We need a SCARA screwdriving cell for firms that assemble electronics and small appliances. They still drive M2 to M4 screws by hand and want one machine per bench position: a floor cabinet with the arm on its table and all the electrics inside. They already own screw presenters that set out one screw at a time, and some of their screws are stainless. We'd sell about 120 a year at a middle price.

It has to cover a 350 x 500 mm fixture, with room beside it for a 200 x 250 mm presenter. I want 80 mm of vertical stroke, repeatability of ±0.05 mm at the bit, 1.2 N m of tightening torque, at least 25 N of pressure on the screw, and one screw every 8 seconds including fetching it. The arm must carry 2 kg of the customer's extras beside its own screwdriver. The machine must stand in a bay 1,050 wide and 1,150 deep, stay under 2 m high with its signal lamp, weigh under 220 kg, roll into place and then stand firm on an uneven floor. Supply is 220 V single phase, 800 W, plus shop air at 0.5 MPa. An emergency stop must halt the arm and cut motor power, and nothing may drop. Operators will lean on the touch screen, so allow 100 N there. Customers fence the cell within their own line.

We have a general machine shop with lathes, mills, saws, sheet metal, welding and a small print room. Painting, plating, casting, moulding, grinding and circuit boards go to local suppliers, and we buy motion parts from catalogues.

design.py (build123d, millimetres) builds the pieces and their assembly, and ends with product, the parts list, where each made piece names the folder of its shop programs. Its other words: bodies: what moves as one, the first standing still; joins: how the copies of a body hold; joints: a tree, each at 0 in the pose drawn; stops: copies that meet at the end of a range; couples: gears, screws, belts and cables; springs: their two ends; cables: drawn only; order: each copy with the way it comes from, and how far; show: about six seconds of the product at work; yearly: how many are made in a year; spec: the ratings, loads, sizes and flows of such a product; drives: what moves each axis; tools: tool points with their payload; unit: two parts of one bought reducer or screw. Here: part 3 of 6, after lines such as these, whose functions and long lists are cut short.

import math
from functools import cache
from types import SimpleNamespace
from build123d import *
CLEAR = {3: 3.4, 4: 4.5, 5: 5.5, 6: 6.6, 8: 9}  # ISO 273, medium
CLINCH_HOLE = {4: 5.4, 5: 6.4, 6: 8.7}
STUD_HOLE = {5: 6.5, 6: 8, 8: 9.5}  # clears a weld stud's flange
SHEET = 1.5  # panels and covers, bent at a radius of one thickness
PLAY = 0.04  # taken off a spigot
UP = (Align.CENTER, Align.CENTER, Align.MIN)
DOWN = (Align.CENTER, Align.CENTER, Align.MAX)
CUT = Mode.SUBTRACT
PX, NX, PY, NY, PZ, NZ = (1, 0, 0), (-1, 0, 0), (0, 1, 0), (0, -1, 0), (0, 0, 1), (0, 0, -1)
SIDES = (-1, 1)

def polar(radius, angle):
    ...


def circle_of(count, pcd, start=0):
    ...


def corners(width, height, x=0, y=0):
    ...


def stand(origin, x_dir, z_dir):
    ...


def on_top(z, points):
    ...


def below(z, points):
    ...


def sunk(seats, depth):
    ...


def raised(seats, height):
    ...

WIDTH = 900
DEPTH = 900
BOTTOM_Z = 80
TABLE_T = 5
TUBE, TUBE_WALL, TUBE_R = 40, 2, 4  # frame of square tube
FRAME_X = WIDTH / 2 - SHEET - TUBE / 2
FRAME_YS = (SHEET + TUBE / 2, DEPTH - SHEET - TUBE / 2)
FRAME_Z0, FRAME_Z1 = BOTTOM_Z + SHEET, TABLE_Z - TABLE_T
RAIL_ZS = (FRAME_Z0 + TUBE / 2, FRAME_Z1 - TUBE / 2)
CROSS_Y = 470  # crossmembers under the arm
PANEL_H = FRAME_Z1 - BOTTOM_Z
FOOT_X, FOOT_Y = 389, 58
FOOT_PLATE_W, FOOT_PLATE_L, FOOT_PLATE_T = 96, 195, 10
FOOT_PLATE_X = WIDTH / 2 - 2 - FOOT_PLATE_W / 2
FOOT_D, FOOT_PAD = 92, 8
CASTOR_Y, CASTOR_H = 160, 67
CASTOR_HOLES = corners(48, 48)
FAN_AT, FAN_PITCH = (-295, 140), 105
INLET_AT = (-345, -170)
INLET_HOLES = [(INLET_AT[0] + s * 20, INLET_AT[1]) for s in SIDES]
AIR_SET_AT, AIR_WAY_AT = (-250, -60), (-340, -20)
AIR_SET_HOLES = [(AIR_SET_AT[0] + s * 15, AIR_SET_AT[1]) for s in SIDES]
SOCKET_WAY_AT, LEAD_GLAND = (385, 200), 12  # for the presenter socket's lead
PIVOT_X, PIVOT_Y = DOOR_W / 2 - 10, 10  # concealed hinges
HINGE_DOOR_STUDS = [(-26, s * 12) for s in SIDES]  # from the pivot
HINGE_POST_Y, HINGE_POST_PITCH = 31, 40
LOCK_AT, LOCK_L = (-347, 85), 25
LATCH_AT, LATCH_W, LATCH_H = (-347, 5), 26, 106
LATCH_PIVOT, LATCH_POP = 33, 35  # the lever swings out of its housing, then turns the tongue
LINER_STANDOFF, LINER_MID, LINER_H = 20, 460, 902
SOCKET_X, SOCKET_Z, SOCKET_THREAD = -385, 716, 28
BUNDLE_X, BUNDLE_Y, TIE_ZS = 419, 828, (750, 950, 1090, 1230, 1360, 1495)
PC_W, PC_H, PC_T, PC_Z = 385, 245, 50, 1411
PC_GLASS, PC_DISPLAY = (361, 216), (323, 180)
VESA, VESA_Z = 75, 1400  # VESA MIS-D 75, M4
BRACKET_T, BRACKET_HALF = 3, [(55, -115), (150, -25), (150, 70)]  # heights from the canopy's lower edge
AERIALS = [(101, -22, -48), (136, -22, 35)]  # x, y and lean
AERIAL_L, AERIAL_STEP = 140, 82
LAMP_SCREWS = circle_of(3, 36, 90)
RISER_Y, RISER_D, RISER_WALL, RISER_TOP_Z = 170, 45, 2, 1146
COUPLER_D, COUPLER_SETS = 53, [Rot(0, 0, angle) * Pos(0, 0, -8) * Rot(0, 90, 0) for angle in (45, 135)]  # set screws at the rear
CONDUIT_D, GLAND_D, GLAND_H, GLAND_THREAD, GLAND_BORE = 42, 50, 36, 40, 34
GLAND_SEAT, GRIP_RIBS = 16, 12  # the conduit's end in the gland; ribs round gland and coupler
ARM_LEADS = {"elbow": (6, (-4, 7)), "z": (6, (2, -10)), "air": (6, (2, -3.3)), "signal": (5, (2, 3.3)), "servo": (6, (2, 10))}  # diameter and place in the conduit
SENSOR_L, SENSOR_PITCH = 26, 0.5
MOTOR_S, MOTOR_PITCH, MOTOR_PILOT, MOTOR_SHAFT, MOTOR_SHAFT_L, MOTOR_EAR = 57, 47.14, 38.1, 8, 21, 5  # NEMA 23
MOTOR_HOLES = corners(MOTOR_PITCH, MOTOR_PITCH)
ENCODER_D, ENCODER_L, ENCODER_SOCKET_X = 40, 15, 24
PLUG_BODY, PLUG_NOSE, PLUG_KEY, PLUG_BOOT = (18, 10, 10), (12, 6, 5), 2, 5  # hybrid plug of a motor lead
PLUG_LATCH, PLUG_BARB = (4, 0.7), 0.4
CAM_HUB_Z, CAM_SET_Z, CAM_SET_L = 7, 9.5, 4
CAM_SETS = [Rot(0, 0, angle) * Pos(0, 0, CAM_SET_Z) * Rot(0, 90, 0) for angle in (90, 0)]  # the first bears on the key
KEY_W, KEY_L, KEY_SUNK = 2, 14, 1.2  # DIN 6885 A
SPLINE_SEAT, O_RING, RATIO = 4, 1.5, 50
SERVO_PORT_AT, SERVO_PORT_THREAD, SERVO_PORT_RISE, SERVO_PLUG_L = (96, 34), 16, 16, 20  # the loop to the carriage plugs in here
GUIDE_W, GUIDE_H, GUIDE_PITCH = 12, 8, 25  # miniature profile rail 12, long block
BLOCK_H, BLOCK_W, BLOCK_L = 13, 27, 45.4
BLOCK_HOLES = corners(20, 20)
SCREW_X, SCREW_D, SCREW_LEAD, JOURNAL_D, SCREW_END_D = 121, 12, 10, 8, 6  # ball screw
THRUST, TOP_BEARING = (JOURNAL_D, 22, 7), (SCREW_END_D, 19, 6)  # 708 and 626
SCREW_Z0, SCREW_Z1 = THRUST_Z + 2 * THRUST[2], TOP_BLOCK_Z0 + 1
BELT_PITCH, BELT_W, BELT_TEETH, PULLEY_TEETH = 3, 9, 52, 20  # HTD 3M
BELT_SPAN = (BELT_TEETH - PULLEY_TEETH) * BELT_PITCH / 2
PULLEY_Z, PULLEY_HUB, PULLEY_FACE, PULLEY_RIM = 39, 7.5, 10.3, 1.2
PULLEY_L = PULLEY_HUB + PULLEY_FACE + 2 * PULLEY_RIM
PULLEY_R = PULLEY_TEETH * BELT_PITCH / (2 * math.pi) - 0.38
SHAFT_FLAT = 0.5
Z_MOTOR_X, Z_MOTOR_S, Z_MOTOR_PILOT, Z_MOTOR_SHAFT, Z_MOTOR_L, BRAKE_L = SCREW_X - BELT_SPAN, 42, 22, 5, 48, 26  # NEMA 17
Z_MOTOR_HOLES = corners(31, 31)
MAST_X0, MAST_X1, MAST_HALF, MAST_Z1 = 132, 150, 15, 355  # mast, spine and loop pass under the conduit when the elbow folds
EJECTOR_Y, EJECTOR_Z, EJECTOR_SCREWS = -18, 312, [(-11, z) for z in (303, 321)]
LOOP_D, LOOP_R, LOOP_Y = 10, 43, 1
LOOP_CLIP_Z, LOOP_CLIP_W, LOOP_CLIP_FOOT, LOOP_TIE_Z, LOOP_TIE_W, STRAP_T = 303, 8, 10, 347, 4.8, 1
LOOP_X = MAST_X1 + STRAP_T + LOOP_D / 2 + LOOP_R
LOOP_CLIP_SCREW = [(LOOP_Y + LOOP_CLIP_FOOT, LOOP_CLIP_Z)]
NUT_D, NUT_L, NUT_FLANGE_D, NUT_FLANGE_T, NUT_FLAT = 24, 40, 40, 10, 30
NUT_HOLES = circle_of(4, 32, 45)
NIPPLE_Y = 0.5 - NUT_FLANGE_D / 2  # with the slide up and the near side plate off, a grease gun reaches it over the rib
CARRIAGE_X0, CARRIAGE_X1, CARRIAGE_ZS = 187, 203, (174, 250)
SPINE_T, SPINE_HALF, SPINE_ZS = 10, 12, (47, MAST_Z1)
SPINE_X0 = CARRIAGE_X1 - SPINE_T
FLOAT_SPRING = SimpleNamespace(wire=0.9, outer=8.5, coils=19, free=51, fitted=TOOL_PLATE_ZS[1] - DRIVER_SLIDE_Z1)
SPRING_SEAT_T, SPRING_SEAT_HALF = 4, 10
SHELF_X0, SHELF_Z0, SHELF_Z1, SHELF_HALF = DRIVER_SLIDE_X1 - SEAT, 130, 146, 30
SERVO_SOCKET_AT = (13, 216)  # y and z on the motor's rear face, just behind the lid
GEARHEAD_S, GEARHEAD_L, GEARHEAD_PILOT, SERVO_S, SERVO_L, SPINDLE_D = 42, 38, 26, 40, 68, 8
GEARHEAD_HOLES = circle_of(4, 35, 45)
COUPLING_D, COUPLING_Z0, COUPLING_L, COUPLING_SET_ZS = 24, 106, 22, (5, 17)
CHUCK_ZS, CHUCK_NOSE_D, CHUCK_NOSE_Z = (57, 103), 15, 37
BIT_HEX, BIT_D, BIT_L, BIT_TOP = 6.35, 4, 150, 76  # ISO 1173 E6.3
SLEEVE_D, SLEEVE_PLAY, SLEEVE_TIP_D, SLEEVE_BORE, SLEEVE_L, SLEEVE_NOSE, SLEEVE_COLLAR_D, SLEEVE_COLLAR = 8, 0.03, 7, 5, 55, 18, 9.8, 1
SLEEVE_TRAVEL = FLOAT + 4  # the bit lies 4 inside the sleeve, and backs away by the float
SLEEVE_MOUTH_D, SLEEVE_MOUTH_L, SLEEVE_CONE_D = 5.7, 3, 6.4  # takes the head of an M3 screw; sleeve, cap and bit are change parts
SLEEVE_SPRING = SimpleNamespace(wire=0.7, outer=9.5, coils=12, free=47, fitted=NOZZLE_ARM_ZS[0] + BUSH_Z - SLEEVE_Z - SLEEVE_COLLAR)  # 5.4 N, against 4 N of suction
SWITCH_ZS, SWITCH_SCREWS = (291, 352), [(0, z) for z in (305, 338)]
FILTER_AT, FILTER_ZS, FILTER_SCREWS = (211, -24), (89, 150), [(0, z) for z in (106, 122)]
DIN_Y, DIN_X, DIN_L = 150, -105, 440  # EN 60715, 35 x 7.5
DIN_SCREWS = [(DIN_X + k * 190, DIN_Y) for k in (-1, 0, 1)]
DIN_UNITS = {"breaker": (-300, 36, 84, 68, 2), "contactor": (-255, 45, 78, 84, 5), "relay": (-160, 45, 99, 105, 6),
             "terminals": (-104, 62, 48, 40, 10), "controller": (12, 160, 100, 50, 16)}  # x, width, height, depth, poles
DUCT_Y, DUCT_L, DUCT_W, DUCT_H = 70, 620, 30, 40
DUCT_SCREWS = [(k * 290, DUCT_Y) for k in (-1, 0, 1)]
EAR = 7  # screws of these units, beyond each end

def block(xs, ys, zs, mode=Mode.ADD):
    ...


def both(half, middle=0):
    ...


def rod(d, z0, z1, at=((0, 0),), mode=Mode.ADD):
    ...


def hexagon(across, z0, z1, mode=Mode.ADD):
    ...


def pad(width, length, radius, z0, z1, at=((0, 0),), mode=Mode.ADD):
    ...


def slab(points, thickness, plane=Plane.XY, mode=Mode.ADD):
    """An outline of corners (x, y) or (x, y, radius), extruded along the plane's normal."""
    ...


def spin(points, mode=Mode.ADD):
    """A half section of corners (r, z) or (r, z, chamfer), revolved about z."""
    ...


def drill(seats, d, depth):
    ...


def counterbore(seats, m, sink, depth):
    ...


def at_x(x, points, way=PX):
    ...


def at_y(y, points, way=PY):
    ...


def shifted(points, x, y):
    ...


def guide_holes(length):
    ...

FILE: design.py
def make_suction_sleeve():
    """Its coned mouth gathers the screw's head under the bit, and it backs away when it meets the work; z = 0 is the collar's underside."""
    top, collar, shank, tip, inner = SLEEVE_COLLAR + SLEEVE_SPRING.fitted - SLEEVE_TRAVEL, SLEEVE_COLLAR_D / 2, (SLEEVE_D - SLEEVE_PLAY) / 2, SLEEVE_TIP_D / 2, SLEEVE_BORE / 2
    neck, mouth = SLEEVE_NOSE - SLEEVE_L, SLEEVE_MOUTH_D / 2
    with BuildPart() as sleeve:
        spin([(inner, top), (tip, top, 0.3), (tip, SLEEVE_COLLAR), (collar, SLEEVE_COLLAR, 0.3), (collar, 0, 0.3), (shank, 0), (shank, neck + 3), (tip, neck), (tip, -SLEEVE_L),
              (mouth, -SLEEVE_L, SLEEVE_CONE_D / 2 - mouth), (mouth, SLEEVE_MOUTH_L - SLEEVE_L), (inner, SLEEVE_MOUTH_L - SLEEVE_L)])
    return sleeve.part


def coil(spring):
    with BuildPart() as tube:
        rod(spring.outer, 0, spring.fitted)
        rod(spring.outer - 2 * spring.wire, 0, spring.fitted, mode=CUT)
    return tube.part


def make_float_spring():
    return coil(FLOAT_SPRING)


def make_sleeve_spring():
    return coil(SLEEVE_SPRING)


# ---- Bought: fasteners

CAP_HEAD = {3: 5.5, 4: 7, 5: 8.5, 6: 10, 8: 13}
HEX_KEY = {3: 2.5, 4: 3, 5: 4, 6: 5, 8: 6}
NUT = {3: (5.5, 2.4), 4: (7, 3.2), 5: (8, 4.7), 6: (10, 5.2), 8: (13, 6.8), 16: (24, 14.8)}  # ISO 4032: across flats, height
CLINCH_BODY = {4: (7.9, 2), 5: (8.7, 2), 6: (11, 4)}
SPACER_ENDS = on_top(SHELF_HALF, [(0, 0)]) + below(-SHELF_HALF, [(0, 0)])


def shank(m, length):
    return [(0, -length), (m / 2, -length, 0.1 * m), (m / 2, 0)]


@cache
def cap_screw(m, length, head=None):
    head = head or m
    with BuildPart() as screw:
        spin([*shank(m, length), (CAP_HEAD[m] / 2, 0), (CAP_HEAD[m] / 2, head, 0.08 * m), (0, head)])
        hexagon(HEX_KEY[m], 0.45 * head, head, CUT)
    return screw.part


@cache
def button_screw(m, length):
    rim, top = 0.95 * m if m < 6 else 5.25, 0.55 * m
    with BuildPart() as screw:
        with BuildSketch(Plane.XZ):
            with BuildLine():
                Polyline((rim, 0.1 * m), (rim, 0), (m / 2, 0), (m / 2, -length), (0, -length), (0, top), (0.45 * m, top))
                RadiusArc((0.45 * m, top), (rim, 0.1 * m), 1.1 * m)
            make_face()
        revolve(axis=Axis.Z)
        hexagon(0.62 * m, 0.2 * m, top, CUT)
    return screw.part


@cache
def flat_screw(m, length):
    with BuildPart() as screw:
        spin([*shank(m, length)[:2], (m / 2, -0.62 * m), (1.12 * m, 0), (0, 0)])
        hexagon(0.62 * m, -0.5 * m, 0, CUT)
    return screw.part


@cache
def set_screw(m, length):
    with BuildPart() as screw:
        spin([*shank(m, length), (0, 0)])
        hexagon(m / 2, -m / 2, 0, CUT)
    return screw.part


@cache
def nut(m, across=None, height=None):
    with BuildPart() as body:
        hexagon(across or NUT[m][0], 0, height or NUT[m][1])
        rod(m, 0, height or NUT[m][1], mode=CUT)
    return body.part


@cache
def ring(inner, outer, height):
    with BuildPart() as body:
        rod(outer, 0, height)
        rod(inner, 0, height, mode=CUT)
    return body.part


@cache
def pin(d, length):
    with BuildPart() as body:
        spin([(0, 0), (d / 2, 0, 0.1 * d), (d / 2, length, 0.1 * d), (0, length)])
    return body.part


@cache
def clinch_nut(m):
    d, height = CLINCH_BODY[m]
    with BuildPart() as body:
        spin([(m / 2, -0.9), (CLINCH_HOLE[m] / 2, -0.9), (CLINCH_HOLE[m] / 2, 0), (d / 2, 0), (d / 2, height), (m / 2, height)])
    return body.part


@cache
def stud(m, length, flange=0):
    with BuildPart() as body:
        spin([(0, 0), (m / 2, 0), (m / 2, length, 0.1 * m), (0, length)])
        if flange:
            rod(m + 1, 0, flange)
    return body.part


def shoulder_screw():
    """The float's guide pin; z = 0 is the shoulder."""
    length = FLOAT_SPRING.fitted + SPRING_SEAT_T
    with BuildPart() as screw:
        spin([*shank(3, 7), (2, 0), (2, length), (3.5, length), (3.5, length + 3, 0.3), (0, length + 3)])
        hexagon(2.5, length + 1, length + 3, CUT)
    return screw.part


def parallel_key():
    """On +y, from the motor's face."""
    with BuildPart() as key:
        with BuildSketch(Plane.XZ.offset(KEY_SUNK - MOTOR_SHAFT / 2)):
            with Locations((0, MOTOR_SHAFT_L - KEY_L / 2 - 1)):
                SlotOverall(KEY_L, KEY_W, rotation=90)
        extrude(amount=-KEY_W)
    return key.part


def grease_nipple():
    with BuildPart() as nipple:
        spin([*shank(6, 5.5), (3, 3), (2.45, 4.4), (2.45, 5.8), (3.25, 6.8), (3.25, 7.9), (1.6, 10.5), (0, 10.5)])
        hexagon(7, 0, 3)
        rod(2.5, -5.5, 3, mode=CUT)
    return nipple.part


def hood_spacer():
    with BuildPart() as spacer:
        hexagon(NUT[3][0], -SHELF_HALF, SHELF_HALF)
        drill(SPACER_ENDS, 3, 8)
    return spacer.part


@cache
def grommet(hole, inner, t):
    """z = 0 is the panel's face."""
    lip, barb = hole / 2 + (2.5 if hole > 12 else 1.5), hole / 2 + 0.7
    with BuildPart() as body:
        spin([(inner / 2, 2, 0.5), (lip, 2, 0.8), (lip, 0), (hole / 2, 0), (hole / 2, -t), (barb, -t), (barb, -t - 2, 0.8), (inner / 2, -t - 2, 0.5)])
    return body.part


# ---- Bought: bearings, gearing and motors


def roller_ring(j, outer):
    """One ring of a crossed roller bearing; the rollers stand as a ridge on the inner one."""
    (inside, outside, width), r = j.bearing, j.roller_d / 2
    h, mid = 0.27 * width, width / 2
    with BuildPart() as race:
        if outer:
            spin([(r + 0.25, 0), (outside / 2, 0, 0.6), (outside / 2, width, 0.6), (r + 0.25, width), (r + 0.25, mid + h), (r + 0.25 + h, mid), (r + 0.25, mid - h)])
        else:
            spin([(inside / 2, 0, 0.6), (r - 0.25, 0), (r - 0.25, mid - h), (r, mid - h), (r + h, mid), (r, mid + h), (r - 0.25, mid + h), (r - 0.25, width), (inside / 2, width, 0.6)])
    return race.part


def ball_ring(size, outer):
    inside, outside, width = size
    split, land = (inside + 0.32 * (outside - inside)) / 2, (outside - 0.32 * (outside - inside)) / 2
    with BuildPart() as race:
        if outer:
            spin([(split + 0.2, 0.3), (land, 0.3), (land, 0), (outside / 2, 0, 0.3), (outside / 2, width, 0.3), (land, width), (land, width - 0.3), (split + 0.2, width - 0.3)])
        else:
            spin([(inside / 2, 0, 0.3), (split, 0), (split, width), (inside / 2, width, 0.3)])
    return race.part


def lip_seal(size):
    """Its closed back lies at z = width."""
    shaft, outside, width, k = size[0] / 2, size[1] / 2, size[2], min(1, size[2] / 6)
    with BuildPart() as seal:
        spin([(outside, 0, 0.3 * k), (outside, width, 0.3), (shaft + k, width), (shaft, 2.5 * k), (shaft, 2 * k), (shaft + 0.8 * k, k), (shaft + 2 * k, k), (shaft + 2.4 * k, width - 1.5 * k),
              (outside - 1.3 * k, width - 1.5 * k), (outside - 1.3 * k, 0)])
    return seal.part


def o_ring(j):
    with BuildPart() as cord:
        Torus((j.spline_d + O_RING) / 2, O_RING / 2)
    return cord.part

def circular_spline(j):
    with BuildPart() as spline:
        spin([(0.501 * j.teeth_d, 0), (j.spline_d / 2, 0, 0.4), (j.spline_d / 2, -j.spline_w, 0.4), (0.501 * j.teeth_d, -j.spline_w)])
        drill(on_top(0, j.spline_screws), 3.5, j.spline_w)
    return spline.part


def flexspline(j):
    r, t, boss, top = 0.4965 * j.teeth_d, 0.012 * j.teeth_d, j.boss_d / 2, j.cup_l
    with BuildPart() as cup:
        spin([(j.boss_bore / 2, top), (boss, top), (boss, top - t / 2), (r - t / 2, top - t / 2, 3.5 * t), (r - t / 2, t), (r, 0), (r, -j.spline_w), (r - 1.5 * t, -j.spline_w),
              (r - 1.5 * t, top - 1.5 * t, 3 * t), (boss, top - 1.5 * t), (boss, top - j.boss_t), (j.boss_bore / 2, top - j.boss_t)])
        drill(on_top(top, j.cup_screws), CLEAR[5], j.boss_t)
    return cup.part


def wave_generator(j):
    r, balls, ball, hub = 0.476 * j.teeth_d, 0.41 * j.teeth_d, 0.07 * j.teeth_d, j.cam_hub_d / 2
    top, middle, back = j.cam_z, j.cam_z - j.spline_w / 2, j.cam_z - j.spline_w + 0.3
    with BuildPart() as cam:
        spin([(MOTOR_SHAFT / 2, top), (r, top, 0.3), (r, back), (balls + 0.4 * ball, back), (balls + 0.4 * ball, middle), (balls - 0.4 * ball, middle), (balls - 0.4 * ball, back),
              (hub, back), (hub, CAM_HUB_Z), (MOTOR_SHAFT / 2, CAM_HUB_Z, 0.3)])
        with Locations(*[(x, y, middle) for x, y in circle_of(23, 2 * balls)]):
            Sphere(0.35 * ball, arc_size2=0)
        block(both(KEY_W / 2), (0, MOTOR_SHAFT / 2 + KEY_W / 2), (CAM_HUB_Z, top), CUT)
        drill(raised(CAM_SETS, hub), 3, hub)
    return cam.part


def joint_motor(j):
    """NEMA 23; z = 0 is its face."""
    with BuildPart() as motor:
        pad(MOTOR_S, MOTOR_S, 4, -j.motor_l, 0)
        pad(14, 14, 5, -j.motor_l, -MOTOR_EAR, at=corners(MOTOR_PITCH + 4, MOTOR_PITCH + 4), mode=CUT)
        rod(MOTOR_PILOT, 0, 1.6)
        drill(on_top(0, MOTOR_HOLES), CLEAR[4], MOTOR_EAR)
        rod(MOTOR_SHAFT + 0.1, -j.motor_l, 2, mode=CUT)
    return motor.part


def joint_motor_shaft(j):
    with BuildPart() as shaft:
        spin([(0, 1 - j.motor_l), (MOTOR_SHAFT / 2, 1 - j.motor_l), (MOTOR_SHAFT / 2, MOTOR_SHAFT_L, 0.3), (0, MOTOR_SHAFT_L)])
        add(parallel_key(), mode=CUT)
    return shaft.part


ENCODER_SOCKET = stand((ENCODER_SOCKET_X, 0, -PLUG_BODY[1] / 2), PY, PX)
SERVO_SOCKET = stand((SERVO_S / 2, SERVO_SOCKET_AT[0], SHELF_Z1 + GEARHEAD_L - SERVO_SOCKET_AT[1]), NZ, PX)


def keyed_nose(seat=Location(), mode=Mode.ADD):
    """What a motor plug pushes into its socket; one corner is cut as the key, and a barb latches it."""
    x, y, deep = PLUG_NOSE[0] / 2, PLUG_NOSE[1] / 2, PLUG_NOSE[2]
    slab([(-x, -y), (x, -y), (x, y - PLUG_KEY), (x - PLUG_KEY, y), (-x, y)], -deep, Plane(seat), mode)
    slab([(-y, -deep), (-y - PLUG_BARB, 1.5 - deep), (-y, 1.5 - deep)], PLUG_LATCH[0], Plane(seat * Location(Plane.YZ.offset(-PLUG_LATCH[0] / 2))), mode)


def plug_boot(angled):
    """Where the lead leaves the plug's body, with z along the lead."""
    return stand((PLUG_BODY[0] / 2, 0, PLUG_BODY[2] / 2), PY, PX) if angled else Pos(0, 0, PLUG_BODY[2])


@cache
def motor_plug(angled):
    (width, t), y, zs = PLUG_LATCH, -PLUG_NOSE[1] / 2, (-PLUG_NOSE[2], 0)
    with BuildPart() as plug:
        Box(*PLUG_BODY, align=UP)
        keyed_nose()
        block(both(width / 2 + 0.5), (y + t, y + 2 * t), zs, CUT)
        for s in SIDES:
            block((s * width / 2, s * (width / 2 + 0.5)), (y, y + t), zs, CUT)
        with Locations(plug_boot(angled)):
            Cylinder(4.5, PLUG_BOOT, align=UP)
    return plug.part


def encoder():
    """z = 0 meets the motor's back; the socket, for power and encoder, looks along +x."""
    with BuildPart() as cap:
        spin([(0, 0), (ENCODER_D / 2, 0), (ENCODER_D / 2, -ENCODER_L, 1.5), (0, -ENCODER_L)])
        block((0, ENCODER_SOCKET_X), both(PLUG_BODY[0] / 2), (0, -PLUG_BODY[1]))
        keyed_nose(ENCODER_SOCKET, CUT)
    return cap.part


def z_motor():
    """NEMA 17; z = 0 is its face."""
    with BuildPart() as motor:
        pad(Z_MOTOR_S, Z_MOTOR_S, 4, -Z_MOTOR_L, 0)
        rod(Z_MOTOR_PILOT, 0, 2)
        drill(on_top(0, Z_MOTOR_HOLES), 3, 5)
        rod(Z_MOTOR_SHAFT + 0.1, -Z_MOTOR_L, 2, mode=CUT)
    return motor.part


def z_brake():
    with BuildPart() as brake:
        spin([(0, 0), (Z_MOTOR_S / 2, 0), (Z_MOTOR_S / 2, -9), (Z_MOTOR_S / 2 - 3, -9), (Z_MOTOR_S / 2 - 3, -11), (Z_MOTOR_S / 2, -11), (Z_MOTOR_S / 2, -BRAKE_L, 1), (0, -BRAKE_L)])
    return brake.part


def flatted_shaft(d, z0, z1, flat):
    """With a flat toward +y over its last millimetres."""
    with BuildPart() as shaft:
        spin([(0, z0), (d / 2, z0), (d / 2, z1, 0.3), (0, z1)])
        block(both(d), (d / 2 - SHAFT_FLAT, d), (z1 - flat, z1), CUT)
    return shaft.part


def pulley(inside):
    """z = 0 is the hub's end; the set screw looks along +y."""
    face = PULLEY_HUB + PULLEY_RIM
    with BuildPart() as wheel:
        rod(14, 0, PULLEY_HUB)
        rod(23, PULLEY_HUB, face)
        with BuildSketch(Plane.XY.offset(face)):
            Circle(PULLEY_R)
            with PolarLocations(PULLEY_R - 0.3, PULLEY_TEETH):
                Circle(0.98, mode=CUT)
        extrude(amount=PULLEY_FACE)
        rod(23, face + PULLEY_FACE, PULLEY_L)
        rod(inside, 0, PULLEY_L, mode=CUT)
        drill(at_y(7, [(0, PULLEY_HUB / 2)]), 3, 7)
    return wheel.part


def belt():
    """About the middle of its span."""
    r, half, run = PULLEY_R - 0.3, BELT_SPAN / 2, int(BELT_SPAN / BELT_PITCH)
    teeth = [(k * BELT_PITCH - half, s * r) for s in SIDES for k in range(1, run)]
    teeth += [(s * (half + x), y) for s in SIDES for x, y in (polar(r, k * 360 / PULLEY_TEETH - 90) for k in range(PULLEY_TEETH // 2 + 1))]
    with BuildPart() as band:
        with BuildSketch():
            SlotCenterToCenter(BELT_SPAN, 2 * (PULLEY_R + 1.2))
            SlotCenterToCenter(BELT_SPAN, 2 * PULLEY_R, mode=CUT)
            with Locations(*teeth):
                Circle(0.85)
        extrude(amount=BELT_W / 2, both=True)
    return band.part


def ball_screw():
    thread, journal, end, low, top = SCREW_D / 2, JOURNAL_D / 2, SCREW_END_D / 2, PULLEY_Z - PULLEY_L, SCREW_Z1 + TOP_BEARING[2]
    with BuildPart() as screw:
        spin([(0, low), (end, low, 0.3), (end, PULLEY_Z), (journal, PULLEY_Z, 0.4), (journal, SCREW_Z0), (thread, SCREW_Z0, 0.3), (thread, SCREW_Z1, 1), (end - 0.01, SCREW_Z1), (end - 0.01, top, 0.3), (0, top)])
        block(both(end), (end - SHAFT_FLAT, end), (low, PULLEY_Z), CUT)
    return screw.part


NIPPLE_SEAT = at_y(NIPPLE_Y, [(0, -NUT_FLANGE_T / 2)], NY)


def ball_nut():
    """z = 0 is the flange's seat."""
    with BuildPart() as body:
        rod(NUT_FLANGE_D, -NUT_FLANGE_T, 0)
        block(both(NUT_FLAT / 2), (NIPPLE_Y, NUT_FLANGE_D), both(NUT_L), Mode.INTERSECT)
        rod(NUT_D - PLAY, 0, NUT_L - NUT_FLANGE_T)
        rod(SCREW_D + 0.06, -NUT_FLANGE_T, NUT_L, mode=CUT)
        drill(on_top(0, NUT_HOLES), CLEAR[4], NUT_FLANGE_T)
        drill(NIPPLE_SEAT, 6, 7.5)
        drill(NIPPLE_SEAT, 3, -NIPPLE_Y)
    return body.part


def guide_section(play):
    w, h = GUIDE_W / 2 + play, GUIDE_H + play
    side = [(w, 0), (w, 4.5 + play), (w - 1, 5 + play), (w - 1, 6 - play), (w, 6.5 - play), (w, h)]
    return side + [(-y, z) for y, z in reversed(side)]


def guide_rail(length):
    """Along x, its underside on z = 0."""
    with BuildPart() as rail:
        slab(guide_section(0), length, Plane.YZ.offset(-length / 2))
        seats = on_top(GUIDE_H, [(x, 0) for x in guide_holes(length)])
        drill(seats, 3.5, GUIDE_H)
        drill(seats, 6, 4.5)
    return rail.part


def guide_block():
    with BuildPart() as runner:
        block(both(16.2), both(BLOCK_W / 2), (3, BLOCK_H))
        block(both(BLOCK_L / 2), both(BLOCK_W / 2 - 0.5), (3, BLOCK_H - 0.5))  # end caps with wipers
        slab(guide_section(0.03), BLOCK_L, Plane.YZ.offset(-BLOCK_L / 2), CUT)
        drill(on_top(BLOCK_H, BLOCK_HOLES), 3, 4)
    return runner.part


def gearhead():
    """z = 0 is its face, the shaft along +z."""
    with BuildPart() as case:
        pad(GEARHEAD_S, GEARHEAD_S, 5, -GEARHEAD_L, 0)
        rod(GEARHEAD_PILOT - PLAY, 0, 3)
        rod(SPINDLE_D + 0.1, -20, 3, mode=CUT)
        drill(on_top(0, GEARHEAD_HOLES), 3, 8)
    return case.part


def servo_motor():
    with BuildPart() as motor:
        pad(SERVO_S, SERVO_S, 4, 18 - SERVO_L, 0)
        pad(SERVO_S - 2, SERVO_S - 2, 8, -SERVO_L, 18 - SERVO_L)  # encoder
        keyed_nose(SERVO_SOCKET, CUT)
    return motor.part


def sensor():
    """z = 0 is its sensing face."""
    with BuildPart() as barrel:
        spin([(0, 0), (2.5, 0, 0.3), (2.5, -SENSOR_L, 0.3), (0, -SENSOR_L)])
    return barrel.part


# ---- Bought: the tool and its air

CHUCK_SHANK_Z = COUPLING_Z0 + COUPLING_L / 2 - 1
CHUCK_BAND, CHUCK_BALL, BIT_GROOVE_Z = (85, 90), 5, BIT_TOP - 9.5


def chuck():
    (z0, z1), shaft, nose_r = CHUCK_ZS, SPINDLE_D / 2, CHUCK_NOSE_D / 2
    with BuildPart() as body:
        spin([(0, CHUCK_NOSE_Z), (nose_r, CHUCK_NOSE_Z, 2.5), (nose_r, CHUCK_BAND[0]), (10.5, CHUCK_BAND[0]), (10.5, CHUCK_BAND[1]), (nose_r, CHUCK_BAND[1]), (nose_r, COUPLING_Z0),
              (shaft, COUPLING_Z0), (shaft, CHUCK_SHANK_Z, 0.3), (0, CHUCK_SHANK_Z)])
        block(both(shaft), (shaft - SHAFT_FLAT, shaft), (COUPLING_Z0 + 1, CHUCK_SHANK_Z), CUT)
        hexagon(BIT_HEX + 0.06, CHUCK_NOSE_Z, BIT_TOP, CUT)
        drill(at_y(nose_r, [(0, BIT_GROOVE_Z)]), CHUCK_BALL + 0.06, nose_r)
    return body.part


def chuck_sleeve(z0, z1):
    with BuildPart() as sleeve:
        spin([(CHUCK_NOSE_D / 2, z0), (11, z0, 1.5), (11, z1, 0.5), (CHUCK_NOSE_D / 2, z1)])
        rod(CHUCK_NOSE_D + 3, BIT_GROOVE_Z + 2, BIT_GROOVE_Z + 8, mode=CUT)  # drawn down, the sleeve frees the ball
    return sleeve.part


def bit():
    tip, r = BIT_TOP - BIT_L, BIT_D / 2
    with BuildPart() as blade:
        spin([(0, tip), (0.5, tip), (r, tip + 3), (r, BIT_TOP - 52), (BIT_HEX / 2, BIT_TOP - 47), (0, BIT_TOP - 47)])
        hexagon(BIT_HEX, BIT_TOP - 47, BIT_TOP)
        with Locations((0, 0, BIT_GROOVE_Z)):
            Torus((CHUCK_NOSE_D - CHUCK_BALL) / 2, CHUCK_BALL / 2 + 0.02, mode=CUT)
        pad(2, 2, 0.3, tip, tip + 4, at=corners(2.8, 2.8), mode=CUT)  # cross
    return blade.part


def push_in_fitting():
    with BuildPart() as body:
        rod(5, -4, 0)
        hexagon(9, 0, 6)
        rod(2, -4, 6, mode=CUT)
    return body.part


def push_in_collar():
    with BuildPart() as collar:
        spin([(2, 6), (4.2, 6), (4.2, 10), (3, 10), (3, 11), (4.5, 11), (4.5, 12.5), (2, 12.5)])
    return collar.part


def line_filter():
    """With its holder on the spine."""
    (x, y), (z0, z1) = FILTER_AT, FILTER_ZS
    with BuildPart() as body:
        rod(18, z0 + 6, z1 - 6, [FILTER_AT])
        for z, way in ((z0, 1), (z1, -1)):
            rod(12, z, z + way * 6, [FILTER_AT])
            rod(22, z + way * 6, z + way * 17, [FILTER_AT])
        block((CARRIAGE_X1, CARRIAGE_X1 + 3), (y, 6), (FILTER_SCREWS[0][1] - 6, FILTER_SCREWS[1][1] + 6))
        rod(4.1, z0, z1, [FILTER_AT], CUT)
        drill(at_x(CARRIAGE_X1 + 3, FILTER_SCREWS), CLEAR[3], 3)
    return body.part


SWITCH_X, SWITCH_W, SWITCH_HALF = CARRIAGE_X1 + 14, 28, 14
SWITCH_PORT, SWITCH_PORT_Z = (SWITCH_X + 4, -8), SWITCH_ZS[0] - 8
SWITCH_ELBOW, SWITCH_ELBOW_Z, SWITCH_ELBOW_L = (SWITCH_X - 8, 3), SWITCH_ZS[0] - 12, 9


def vacuum_switch():
    """Both its ports are underneath: an elbow from the ejector, and a straight one to the filter."""
    elbow = at_y(SWITCH_ELBOW[1] + SWITCH_ELBOW_L, [(SWITCH_ELBOW[0], SWITCH_ELBOW_Z)])
    with BuildPart() as body:
        pad(SWITCH_W, 2 * SWITCH_HALF, 2, *SWITCH_ZS, at=[(SWITCH_X, 0)])
        rod(11, SWITCH_PORT_Z, SWITCH_ZS[0], [SWITCH_PORT])
        rod(11, SWITCH_ELBOW_Z - 6, SWITCH_ZS[0], [SWITCH_ELBOW])
        with Locations(*elbow):
            Cylinder(4.5, SWITCH_ELBOW_L, align=DOWN)
        with Locations(*at_y(-SWITCH_HALF, [(SWITCH_X - 10.5, SWITCH_ZS[1] - z) for z in (21, 29, 37)], NY)):  # setting keys
            Cylinder(1.2, 0.8, align=UP)
        drill(below(SWITCH_PORT_Z, [SWITCH_PORT]) + elbow, 4.1, 8)
        drill(at_x(CARRIAGE_X1, SWITCH_SCREWS, NX), 3, 6)
    return body.part


def vacuum_display():
    with BuildPart() as window:
        block(both(8, SWITCH_X - 1), (-SWITCH_HALF, -SWITCH_HALF - 1), (SWITCH_ZS[1] - 42, SWITCH_ZS[1] - 16))
    return window.part


EJECTOR_X1 = MAST_X1 + 31


def ejector():
    with BuildPart() as body:
        block((MAST_X1, MAST_X1 + 8), (EJECTOR_Y, EJECTOR_Y + 12), both(13, EJECTOR_Z))
        pad(23, 24, 2, EJECTOR_Z - 15, EJECTOR_Z + 15, at=[(EJECTOR_X1 - 11.5, EJECTOR_Y)])
        counterbore(at_x(EJECTOR_X1, EJECTOR_SCREWS), 3, 7, EJECTOR_X1 - MAST_X1)
    return body.part


def loop_clip():
    eye, foot = (LOOP_X - LOOP_R, LOOP_Y), LOOP_CLIP_FOOT + 4
    zs = both(LOOP_CLIP_W / 2, LOOP_CLIP_Z)
    with BuildPart() as clip:
        rod(LOOP_D + 2 * STRAP_T, *zs, [eye])
        block((MAST_X1, MAST_X1 + 2 * STRAP_T), (LOOP_Y, LOOP_Y + foot), zs)
        rod(LOOP_D, *zs, [eye], CUT)
        drill(at_x(MAST_X1 + 2 * STRAP_T, LOOP_CLIP_SCREW), CLEAR[3], 2 * STRAP_T)
    return clip.part


def loop_tie():
    """One loop round spine and vacuum switch, the other round the bundle."""
    eye, x1, zs = (LOOP_X + LOOP_R, LOOP_Y), SWITCH_X + SWITCH_W / 2, both(LOOP_TIE_W / 2, LOOP_TIE_Z)
    with BuildPart() as tie:
        for t, mode in ((STRAP_T, Mode.ADD), (0, CUT)):
            side = [(SPINE_X0 - t, SPINE_HALF + t), (CARRIAGE_X1, SWITCH_HALF + t), (x1 + t, SWITCH_HALF + t, 2 + t)]
            slab(side + [(x, -y, *r) for x, y, *r in reversed(side)], LOOP_TIE_W, Plane.XY.offset(zs[0]), mode)
        block((x1, eye[0]), both(3.5, LOOP_Y), both(LOOP_TIE_W / 2 + STRAP_T, LOOP_TIE_Z))  # head
        rod(LOOP_D + 2 * STRAP_T, *zs, [eye])
        rod(LOOP_D, *both(LOOP_TIE_W, LOOP_TIE_Z), [eye], CUT)
    return tie.part


def bulkhead():
    with BuildPart() as body:
        rod(12, -12, 14)
        hexagon(14, 0, 5)
        rod(6.1, -12, 14, mode=CUT)
    return body.part


def servo_port():
    with BuildPart() as socket:
        rod(SERVO_PORT_THREAD, -12, 0)
        hexagon(18, 0, 3)
        rod(12, 3, 11)
        block(both(0.8), (3, 6), (5, 11), CUT)  # keyway
    return socket.part


def servo_port_plug():
    """On the socket's origin; the lead leaves along +x."""
    with BuildPart() as plug:
        spin([(6, 3.5), (7.5, 3.5, 0.5), (7.5, 12), (6.5, 12), (6.5, SERVO_PORT_RISE + 6, 2), (0, SERVO_PORT_RISE + 6), (0, 11), (6, 11)])
        with Locations(stand((0, 0, SERVO_PORT_RISE), PY, PX)):
            Cylinder(4.5, SERVO_PLUG_L, align=UP)
    return plug.part


def grip_ribs(radius, z0, z1):
    """They stand 1 high, out to that radius."""
    with Locations((0, 0, z0)):
        with PolarLocations(radius - 1, GRIP_RIBS, 180 / GRIP_RIBS):
            Box(2, 2, z1 - z0, align=UP)


def conduit_gland():
    r = GLAND_D / 2
    with BuildPart() as gland:
        spin([(GLAND_BORE / 2, -7, 1), (GLAND_THREAD / 2, -7), (GLAND_THREAD / 2, 0), (r, 0), (r, 4), (r - 1, 5), (r - 1, GLAND_H, 1), (CONDUIT_D / 2 + 0.2, GLAND_H),
              (CONDUIT_D / 2 + 0.2, GLAND_SEAT), (GLAND_BORE / 2, GLAND_SEAT)])
        grip_ribs(r, 5, GLAND_H - 1)
    return gland.part


def gland_insert():
    """Grips each lead, so that the conduit's pull and twist end here and not at the plugs."""
    with BuildPart() as insert:
        rod(GLAND_BORE, GLAND_SEAT - 8, GLAND_SEAT)
        for d, place in ARM_LEADS.values():
            rod(d, 0, GLAND_SEAT, [place], CUT)
    return insert.part


def conduit_coupler():
    """z = 0 stands on the riser's end."""
    r, tube, hose = COUPLER_D / 2, RISER_D / 2 + 0.15, CONDUIT_D / 2 + 0.2
    with BuildPart() as coupler:
        spin([(tube, -16, 1), (r, -16, 1), (r, 0), (r - 1, 1), (r - 1, 22, 1), (hose, 22), (hose, 3), (GLAND_BORE / 2, 3), (GLAND_BORE / 2, 0), (tube, 0)])
        grip_ribs(r, 1, 21)
        block(both(5), (1.5 - r, -r - 0.5), (7, 15))  # the catch that holds the conduit
        drill(sunk(COUPLER_SETS, -r), 4, 8)
    return coupler.part


def lead_gland():
    with BuildPart() as gland:
        rod(LEAD_GLAND, -8, 0)
        hexagon(15, 0, 14)
        spin([(0, 14), (7, 14), (7, 19, 2), (0, 19)])
        rod(6.1, -8, 19, mode=CUT)
    return gland.part


def p_clip():
    """z = 0 lies on the wall; the cable runs along y."""
    with BuildPart() as clip:
        block((-4, 4), both(4), (0, 1))
        block((-4, -3), both(4), (0, 10))
        with Locations(Pos(0, 0, 10) * Rot(90, 0, 0)):
            Cylinder(4, 8)
            Cylinder(3.1, 8, mode=CUT)
        drill(on_top(1, [(0, 0)]), CLEAR[3], 1)
    return clip.part


# ---- Bought: cabinet fittings


def levelling_foot():
    r = FOOT_D / 2
    with BuildPart() as foot:
        with BuildSketch(Plane.XZ):
            with BuildLine():
                Polyline((17, 34), (0, 34), (0, FOOT_PAD), (r, FOOT_PAD), (r, 16))
                RadiusArc((r, 16), (17, 34), -70)
            make_face()
        revolve(axis=Axis.Z)
        hexagon(NUT[16][0], 34, 48)
        rod(16, 48, 115)
    return foot.part


def foot_pad():
    with BuildPart() as rubber:
        spin([(0, 0), (FOOT_D / 2, 0, 2.5), (FOOT_D / 2, FOOT_PAD), (0, FOOT_PAD)])
    return rubber.part


CASTOR_PLATE_T, CASTOR_WHEEL, CASTOR_TRAIL = 2.5, (50, 20), 20
CASTOR_AXLE = at_x(0, [(CASTOR_TRAIL, CASTOR_WHEEL[0] / 2 - CASTOR_H)])[0]


def castor_fork():
    z, half = CASTOR_AXLE.position.Z, CASTOR_WHEEL[1] / 2 + 0.5
    with BuildPart() as fork:
        pad(60, 60, 6, -CASTOR_PLATE_T, 0)
        drill(on_top(0, CASTOR_HOLES), CLEAR[6], CASTOR_PLATE_T)
        rod(42, -14, -CASTOR_PLATE_T)
        for x in (-half - 2.5, half):
            slab([(-16, -14), (16, -14), (CASTOR_TRAIL + 9, z - 7, 6), (CASTOR_TRAIL - 7, z - 7, 6)], 2.5, Plane.YZ.offset(x))
        with Locations(CASTOR_AXLE):
            Cylinder(4, 2 * half + 9)
    return fork.part


def castor_wheel():
    r, half = CASTOR_WHEEL[0] / 2, CASTOR_WHEEL[1] / 2
    with BuildPart() as wheel:
        spin([(4.05, -half), (r, -half, 3), (r, half, 3), (4.05, half)])
    return wheel.part


HINGE_REACH, HINGE_LEAF_T = FRAME_X - TUBE / 2 - PIVOT_X, 3
HINGE_POST_STUDS = [(HINGE_POST_Y - PIVOT_Y, s * HINGE_POST_PITCH / 2) for s in SIDES]


def hinge_frame_leaf():
    """About the pivot, in the cabinet's axes."""
    y = HINGE_POST_Y - PIVOT_Y
    with BuildPart() as leaf:
        slab([(-4, 0), (2, 0), (2, y - 3, 2), (HINGE_REACH, y - 3), (HINGE_REACH, y + 3), (-4, y + 3, 8)], 14, Plane.XY.offset(-7))
        rod(8, -7, 7)
        rod(4, -14, 14)
        block((HINGE_REACH - HINGE_LEAF_T, HINGE_REACH), both(6, y), both(HINGE_POST_PITCH / 2 + 8))
        drill(at_x(HINGE_REACH, HINGE_POST_STUDS), STUD_HOLE[5], HINGE_LEAF_T)
    return leaf.part


def hinge_door_leaf():
    y = SHEET - PIVOT_Y
    with BuildPart() as leaf:
        block((-33, 4), (y, y + 3), both(19))
        for s in SIDES:
            block(both(4), (y, 0), (s * 7.05, s * 14))
            rod(8, s * 7.05, s * 14)
        rod(4.06, -14, 14, mode=CUT)
        drill(at_y(y + 3, HINGE_DOOR_STUDS), STUD_HOLE[5], 3)
    return leaf.part


def lock_barrel():
    with BuildPart() as barrel:
        rod(19, 1 - LOCK_L, 0)
        block(both(10), both(8), (-LOCK_L, 0), Mode.INTERSECT)
        spin([(0, 0), (11.5, 0), (11.5, 2.5, 1), (0, 2.5)])
        rod(13.1, -LOCK_L, 3, mode=CUT)
    return barrel.part


def lock_plug():
    with BuildPart() as plug:
        rod(13, -LOCK_L, 2.5)
        block(both(3.5), both(3.5), (-LOCK_L, -LOCK_L - 1.8))
        block(both(0.9), both(3.5), (-12, 3), CUT)
        drill(below(-LOCK_L - 2, [(0, 0)]), 4, 9)
    return plug.part


def lock_cam():
    with BuildPart() as cam:
        pad(54, 18, 8, -LOCK_L - 2, -LOCK_L, at=[(-18, 0)])
        block(both(3.53), both(3.53), (-LOCK_L - 2, -LOCK_L), CUT)
    return cam.part


def flange_screw():
    with BuildPart() as screw:
        spin([*shank(4, 6), (6, 0), (6, 1), (3.5, 1), (3.5, 3, 0.8), (0, 3)])
        hexagon(2.5, 1, 3, CUT)
    return screw.part


LATCH_DEEP, LATCH_SCREWS, LATCH_PIN_Z, LATCH_SPINDLE = 14, [(0, -35), (0, 10)], 2.5, 12
LATCH_PIN = stand((0, 0, LATCH_PIN_Z), PY, PX)


def handle_housing():
    with BuildPart() as housing:
        pad(LATCH_W, LATCH_H, 1.5, 0, 3)
        pad(LATCH_W - 5, LATCH_H - 10, 1, -LATCH_DEEP, 0)
        rod(18, 1 - LOCK_L, 0, [(0, LATCH_PIVOT)])
        pad(14, 82, 5, -4, 3, mode=CUT)
        rod(18, -4, 3, [(0, LATCH_PIVOT)], CUT)
        rod(LATCH_SPINDLE + 0.1, -LOCK_L, 0, [(0, LATCH_PIVOT)], CUT)
        drill(below(-LATCH_DEEP, LATCH_SCREWS), 4, 8)
    return housing.part


def handle_spindle():
    with BuildPart() as spindle:
        rod(LATCH_SPINDLE, -LOCK_L, -4)
        block(both(3.5), both(3.5), (-LOCK_L, -LOCK_L - 1.8))
        block(both(2.5), both(2), (-4, LATCH_PIN_Z + 2))
        with Locations(LATCH_PIN):
            Cylinder(1, 13)
        drill(below(-LOCK_L - 2, [(0, 0)]), 4, 9)
    return spindle.part


def handle_lever():
    """About the spindle; the button at its foot lets it pop out."""
    with BuildPart() as lever:
        pad(13, 80, 5, 0.5, 4.5, at=[(0, -LATCH_PIVOT)])
        chamfer(lever.edges().group_by(Axis.Z)[-1], 0.8)
        pad(13, 53, 5, -4, 0.5, at=[(0, -LATCH_PIVOT - 13.5)])
        block(both(2.55), (-5, 8), (0, 5), CUT)
        with Locations(LATCH_PIN):
            Cylinder(1.03, 13, mode=CUT)
        block(both(7), both(0.5, -LATCH_PIVOT - 13.5), (2, 5), CUT)
        drill(on_top(4.5, [(0, -LATCH_PIVOT - 26)]), 8, 1)
    return lever.part


def handle_clamp():
    ys = (LATCH_SCREWS[0][1] - 7, LATCH_SCREWS[1][1] + 7)
    with BuildPart() as clamp:
        block(both(LATCH_W / 2 + 1), ys, (-LATCH_DEEP - 2, -SHEET))
        block(both(LATCH_W / 2 - 1), ys, (-LATCH_DEEP, 0), CUT)
        drill(below(-LATCH_DEEP - 2, LATCH_SCREWS), CLEAR[4], 2)
    return clamp.part


def fixture_pin():
    with BuildPart() as body:
        spin([*shank(5, TABLE_T), (6, 0), (6, 16, 3), (0, 16)])
    return body.part


TIE_RISE = WIDTH / 2 - LINER_STANDOFF - SHEET - BUNDLE_X


def tie_mount(rise):
    """z = 0 is its adhesive face; the bundle runs along y, at that height."""
    with BuildPart() as mount:
        pad(20, 20, 2, 0, 1.8)
        with Locations(Pos(0, 0, rise) * Rot(90, 0, 0)):
            Cylinder(rise - 1.3, 4)
            Cylinder(rise - 2.3, 4, mode=CUT)
    return mount.part


def spare_mount():
    with BuildPart() as mount:
        pad(28, 28, 2, 0, 1.8)
        pad(12, 12, 1, 0, 5)
        block(both(6), both(2.5), (1.8, 3.6), CUT)
    return mount.part


# ---- Bought: controls; z = 0 is the panel's face


def panel_body(thread, behind, bezel, height):
    with BuildPart() as body:
        spin([(0, -behind), (thread / 2, -behind), (thread / 2, 0), (bezel / 2, 0), (bezel / 2, height, 0.8), (0, height)])
    return body.part


def knob(d, z0, z1):
    with BuildPart() as cap:
        rod(d, z0, z1)
        fillet(cap.edges().group_by(Axis.Z)[-1], min(0.7 * (z1 - z0), d / 5))
    return cap.part


def mushroom(d, z0, z1):
    with BuildPart() as head:
        rod(d, (z0 + z1) / 2 - 3, z1)
        fillet(head.edges().group_by(Axis.Z)[-1], d / 6)
        rod(0.55 * d, z0, z1 - 2)
    return head.part


def contact_block(width, z0, z1):
    with BuildPart() as contacts:
        pad(width, 28, 2, z0, z1)
        block(both(0.5), both(14), (z0, z0 + 15), CUT)
    return contacts.part


def switch_handle():
    with BuildPart() as handle:
        rod(30, 6, 10)
        pad(8, 36, 3, 10, 20)
    return handle.part


PORT_HOLES = [(s * 16, 0) for s in SIDES]


def flanged_socket(width, length, proud, mouth):
    """Screwed to the back of its panel."""
    with BuildPart() as socket:
        pad(40, length + 2, 3, -SHEET - 6, -SHEET)
        block(both(width / 2), both(length / 2), (-16, proud))
        block(both(mouth[0] / 2), both(mouth[1] / 2), (proud - 8, proud), CUT)
        drill(on_top(-SHEET, PORT_HOLES), 3, 6)
    return socket.part


def presenter_socket():
    with BuildPart() as socket:
        spin([(0, -14), (SOCKET_THREAD / 2, -14), (SOCKET_THREAD / 2, 0), (19, 0), (19, 5), (16, 5), (16, 12), (19, 12, 1), (19, 30, 1), (14, 30), (14, 48, 2), (10, 48), (10, 38), (0, 38)])
        rod(2, 38, 46, circle_of(6, 11) + [(0, 0)])
    return socket.part


def pc_case():
    """Its back lies on z = 0, y up."""
    with BuildPart() as case:
        pad(PC_W, PC_H, 12, 0, PC_T)
        fillet(case.edges().group_by(Axis.Z)[-1], 3)
        pad(*PC_GLASS, 2, PC_T - 2, PC_T, mode=CUT)
        with Locations(stand((PC_W / 2, -28, 24), PY, PX)):  # power button and the cover of a socket
            Cylinder(3, 6, align=UP)
        pad(14, 19, 3, 18, 30, at=[(PC_W / 2, -94)])
        drill(below(0, corners(VESA, VESA, 0, VESA_Z - PC_Z)), 4, 9)
        drill(at_y(PC_H / 2, [(x, -y - BRACKET_T) for x, y, lean in AERIALS]), 6, 7)
    return case.part


def pc_glass():
    with BuildPart() as glass:
        pad(*PC_GLASS, 2, PC_T - 2, PC_T - 0.5)
        pad(*PC_DISPLAY, 0.5, PC_T - 2, PC_T, mode=CUT)
    return glass.part


def pc_display():
    with BuildPart() as display:
        pad(*PC_DISPLAY, 0.5, PC_T - 2, PC_T - 0.5)
    return display.part


def aerial(lean):
    with BuildPart() as blade:
        with BuildSketch(Plane.XZ.offset(-3)):
            with Locations(Pos(0, 8) * Rot(0, 0, -lean)):
                Polygon((-5.5, 0), (5.5, 0), (5.5, AERIAL_STEP), (7.5, AERIAL_STEP + 6), (5.5, AERIAL_L - 10 * (lean > 0)), (-5.5, AERIAL_L - 10 * (lean < 0)), (-5.5, AERIAL_STEP), align=None)
        extrude(amount=6)
        spin([*shank(6, 6), (5, 0), (5, 13, 2), (0, 13)])
    return blade.part


LAMP_FOOT_T, LAMP_SEAM_Z, LAMP_LENS = 4, 48, (140, 213)
LAMP_NECK = [(r, LAMP_LENS[0] + z) for r, z in ((20, 0), (20, 3), (20.5, 3.5), (20.5, 5), (19.5, 6), (0, 6))]  # the bead that the lens snaps over


def lamp_stand():
    with BuildPart() as stand:
        spin([(5, 3), (8.5, 3), (8.5, 0), (23, 0), (23, LAMP_FOOT_T, 1), (13, LAMP_FOOT_T), (12, 72, 2), (7, 72), (7, 84), (18, 84, 2), (22.5, LAMP_LENS[0]), *LAMP_NECK, (0, 100), (5, 100)])
        for plane in (Plane.XZ, Plane.YZ):  # gussets
            slab([(-12, LAMP_FOOT_T), (-22, LAMP_FOOT_T), (-12, 26)], 3, plane.offset(-1.5))
        spin([(11.5, LAMP_SEAM_Z), (14, LAMP_SEAM_Z), (14, LAMP_SEAM_Z + 0.8), (11.5, LAMP_SEAM_Z + 0.8)], CUT)  # seam under the knuckle
        for s in SIDES:  # the knuckle on which the stem folds
            with Locations(*at_y(s * 9, [(0, 58)], (0, s, 0))):
                Cylinder(8, 5, align=UP)
                Cylinder(3.5, 6.5, align=UP)
        drill(on_top(LAMP_FOOT_T, LAMP_SCREWS), CLEAR[4], LAMP_FOOT_T)
    return stand.part


def lamp_lens():
    with BuildPart() as lens:
        add(knob(44, *LAMP_LENS))
        spin([*LAMP_NECK[:-1], (19.5, LAMP_LENS[1] - 3, 5), (0, LAMP_LENS[1] - 3), (0, LAMP_LENS[0])], Mode.SUBTRACT)
    return lens.part


PENDANT_OUTLINE = [(-36, -95, 14), (36, -95, 14), (36, -5, 10), (50, 15, 10), (50, 95, 14), (-50, 95, 14), (-50, 15, 10), (-36, -5, 10)]
PENDANT_SEAM, PENDANT_T, PENDANT_PLUG = 13, 30, (-122, 13)  # the plug's y and z


def pendant_bumper():
    with BuildPart() as bumper:
        slab(PENDANT_OUTLINE, PENDANT_SEAM)
        chamfer(bumper.edges().group_by(Axis.Z)[0], 3)
        block(both(17), (-112, -95), (4, 22))
        block(both(28), (90, 99), (4, PENDANT_SEAM))  # guard over the far end
        pad(56, 4, 1.5, 4, PENDANT_T + 2, at=[(0, 97)])
        with Locations(Pos(0, PENDANT_PLUG[0], PENDANT_PLUG[1]) * Rot(-90, 0, 0)):
            Cylinder(6.5, 12, align=UP)
            with Locations(*[(0, 0, z) for z in (1, 4, 7)]):  # ribs of the lead's boot
                Cylinder(7.5, 1.5, align=UP)
    return bumper.part

def pendant_case():
    with BuildPart() as case:
        slab(PENDANT_OUTLINE, PENDANT_T - PENDANT_SEAM, Plane.XY.offset(PENDANT_SEAM))
        fillet(case.edges().group_by(Axis.Z)[-1], 5)
    return case.part


def pendant_keypad():
    with BuildPart() as keypad:
        pad(80, 58, 4, PENDANT_T, PENDANT_T + 0.6, at=[(0, 53)])
        pad(58, 112, 4, PENDANT_T, PENDANT_T + 0.6, at=[(0, -28)])
        pad(11, 11, 2, PENDANT_T, PENDANT_T + 1.6, at=[(x, y) for x in (-21, -7, 7, 21) for y in range(-72, 13, 16)])
    return keypad.part


# ---- Bought: electrics and air in the cabinet


FAN_T, FAN_GUARD_T = 25, 1.6


def fan_frame():
    with BuildPart() as frame:
        pad(120, 120, 6, 0, FAN_T)
        rod(116, 0, FAN_T, mode=CUT)
        rod(42, 0, 4)
        block(both(59), both(2.5), (0, 3))
        block(both(2.5), both(59), (0, 3))
        rod(8, 4, 20)
        drill(on_top(FAN_T, corners(FAN_PITCH, FAN_PITCH)), CLEAR[4], FAN_T)
    return frame.part


def fan_rotor():
    with BuildPart() as rotor:
        rod(42, 5, 24)
        with Locations(*[Rot(0, 0, k * 360 / 7) * Pos(36, 0, 14.5) * Rot(35, 0, 0) for k in range(7)]):
            Box(40, 24, 1.5)
        rod(8.1, 5, 20.1, mode=CUT)
    return rotor.part


def fan_guard():
    """Rings of wire on two crossed spokes."""
    with BuildPart() as guard:
        with BuildSketch(Plane.XY.offset(1)):
            for d in range(116, 25, -18):
                Circle(d / 2 + 1)
                Circle(d / 2 - 1, mode=CUT)
        extrude(amount=2)
        with BuildSketch():
            with PolarLocations(0, 2, 45, 180):
                Rectangle(FAN_PITCH * math.sqrt(2), 2)
            with Locations(*corners(FAN_PITCH, FAN_PITCH)):
                Circle(4.5)
                Circle(CLEAR[4] / 2, mode=CUT)
        extrude(amount=FAN_GUARD_T)
    return guard.part


def mains_inlet():
    with BuildPart() as inlet:
        pad(50, 56, 5, 0, 3)
        pad(27, 47, 1, -30, 0)
        pad(24, 17, 3, -14, 3, at=[(0, 11)], mode=CUT)
        pad(22, 12, 1, 3, 4, at=[(0, -14)])  # fuse drawer
        drill(on_top(3, shifted(INLET_HOLES, -INLET_AT[0], -INLET_AT[1])), CLEAR[3], 3)
    return inlet.part


def air_set():
    """Filter-regulator on its bracket; y up."""
    with BuildPart() as unit:
        pad(44, 16, 3, 0, 2)
        block(both(8), (-8, -6), (0, 30))
        block(both(20), (-44, -8), (10, 50))
        with Locations(Pos(0, 0, 30) * Rot(-90, 0, 0)):
            rod(28, -8, 30)
            rod(34, -110, -44)
        with Locations((0, -26, 0)):
            rod(34, 50, 62)  # gauge
        drill(on_top(2, shifted(AIR_SET_HOLES, -AIR_SET_AT[0], -AIR_SET_AT[1])), CLEAR[4], 2)
    return unit.part


DIN_W, DIN_H = 35, 7.5


def din_rail():
    with BuildPart() as rail:
        side = [(13.5, 0), (13.5, DIN_H - 1), (DIN_W / 2, DIN_H - 1), (DIN_W / 2, DIN_H), (12.5, DIN_H), (12.5, 1)]
        slab(side + [(-y, z) for y, z in reversed(side)], DIN_L, Plane.YZ.offset(-DIN_L / 2))
        drill(on_top(1, shifted(DIN_SCREWS, -DIN_X, -DIN_Y)), CLEAR[4], 1)
    return rail.part


def din_unit(kind):
    """Its clip hooks behind both lips of the rail."""
    x, width, height, depth, poles = DIN_UNITS[kind]
    with BuildPart() as unit:
        block(both(width / 2), both(height / 2), (3, 0.75 * depth))
        block(both(width / 2), both(height / 4), (3, depth))
        block(both(width), both(DIN_W / 2), (DIN_H - 1, DIN_H), CUT)
        block(both(width), both(DIN_W / 2 - 0.6), (0, DIN_H), CUT)
        drill(on_top(0.75 * depth, [((k + 0.5) * width / poles - width / 2, s * 0.38 * height) for k in range(poles) for s in SIDES]), 4, 4)
    return unit.part


DUCT_PITCH, DUCT_SLOT = 10, 6


def wiring_duct():
    with BuildPart() as duct:
        block(both(DUCT_L / 2), both(DUCT_W / 2), (0, DUCT_H))
        block(both(DUCT_L / 2), both(DUCT_W / 2 - 1.5), (1.5, DUCT_H), CUT)
        with Locations((0, 0, 7)):
            with GridLocations(DUCT_PITCH, 0, DUCT_L // DUCT_PITCH - 1, 1):
                Box(DUCT_SLOT, DUCT_W, DUCT_H - 10, align=UP, mode=CUT)
        drill(on_top(1.5, shifted(DUCT_SCREWS, 0, -DUCT_Y)), CLEAR[4], 1.5)
    return duct.part


def duct_lid():
    with BuildPart() as lid:
        block(both(DUCT_L / 2), both(DUCT_W / 2 + 1), (DUCT_H - 3, DUCT_H + 1))
        block(both(DUCT_L / 2), both(DUCT_W / 2), (0, DUCT_H), CUT)
    return lid.part


def power_supply(supply):
    width, height, depth = supply.size
    with BuildPart() as case:
        block(both(width / 2), both(height / 2), (0, depth))
        with Locations((0, -10, depth)):
            with GridLocations(0, 12, 1, height // 18):
                Box(width - 24, 4, 1, align=DOWN, mode=CUT)
        drill(below(0, supply.holes), supply.m, 5)
    return case.part


def drive_socket(unit):
    return stand((0, -unit.size[1] / 2, unit.socket_z), PX, NY)


def plate_unit(unit):
    """A case with a screwed ear at each end."""
    width, height, depth = unit.size
    with BuildPart() as case:
        pad(min(width, 24), height + 2 * EAR + 10, 3, 0, 2)
        pad(width, height, 2, 0, depth)
        block(both(5), both(0.4 * height), (depth, depth + 6))
        drill(on_top(2, [(0, s * (height / 2 + EAR)) for s in SIDES]), CLEAR[4], 2)
        if hasattr(unit, "socket_z"):
            keyed_nose(drive_socket(unit), CUT)
    return case.part


# ---- Places


def at(frame, seats, part):
    return [frame * seat * part for seat in seats]


FLOOR, FLIP = Location(), Rot(180, 0, 0)
FRAME_MID = (FRAME_Z0 + FRAME_Z1) / 2
POSTS = [Pos(s * FRAME_X, y, FRAME_MID) * Rot(0, 0, 180 * k) for s in SIDES for k, y in enumerate(FRAME_YS)]
RAILS = [stand((0, y, z), PZ, NX if y > CROSS_Y else PX) * Rot(0, 0, 180) for y in (FRAME_YS[0], CROSS_Y, FRAME_YS[1]) for z in RAIL_ZS]
RAILS += [stand((s * FRAME_X, DEPTH / 2, z), PZ, (0, -s, 0)) for s in SIDES for z in RAIL_ZS]
FEET = corners(2 * FOOT_X, DEPTH - 2 * FOOT_Y, 0, DEPTH / 2)
FOOT_PLATES = [Pos(x, y, BOTTOM_Z - FOOT_PLATE_T / 2) * Rot(180 * (y > CROSS_Y), 180 * (x < 0), 0) for x, y in FEET]
CASTORS = [Pos(x, y, BOTTOM_Z - FOOT_PLATE_T) * Rot(0, 0, 180 * (y > CROSS_Y)) for x, y in corners(2 * FOOT_PLATE_X, DEPTH - 2 * CASTOR_Y, 0, DEPTH / 2)]
LEFT_SIDE, RIGHT_SIDE = (stand((x, DEPTH / 2, BOTTOM_Z + PANEL_H / 2), PY, PX) for x in (-WIDTH / 2, WIDTH / 2 - SHEET))
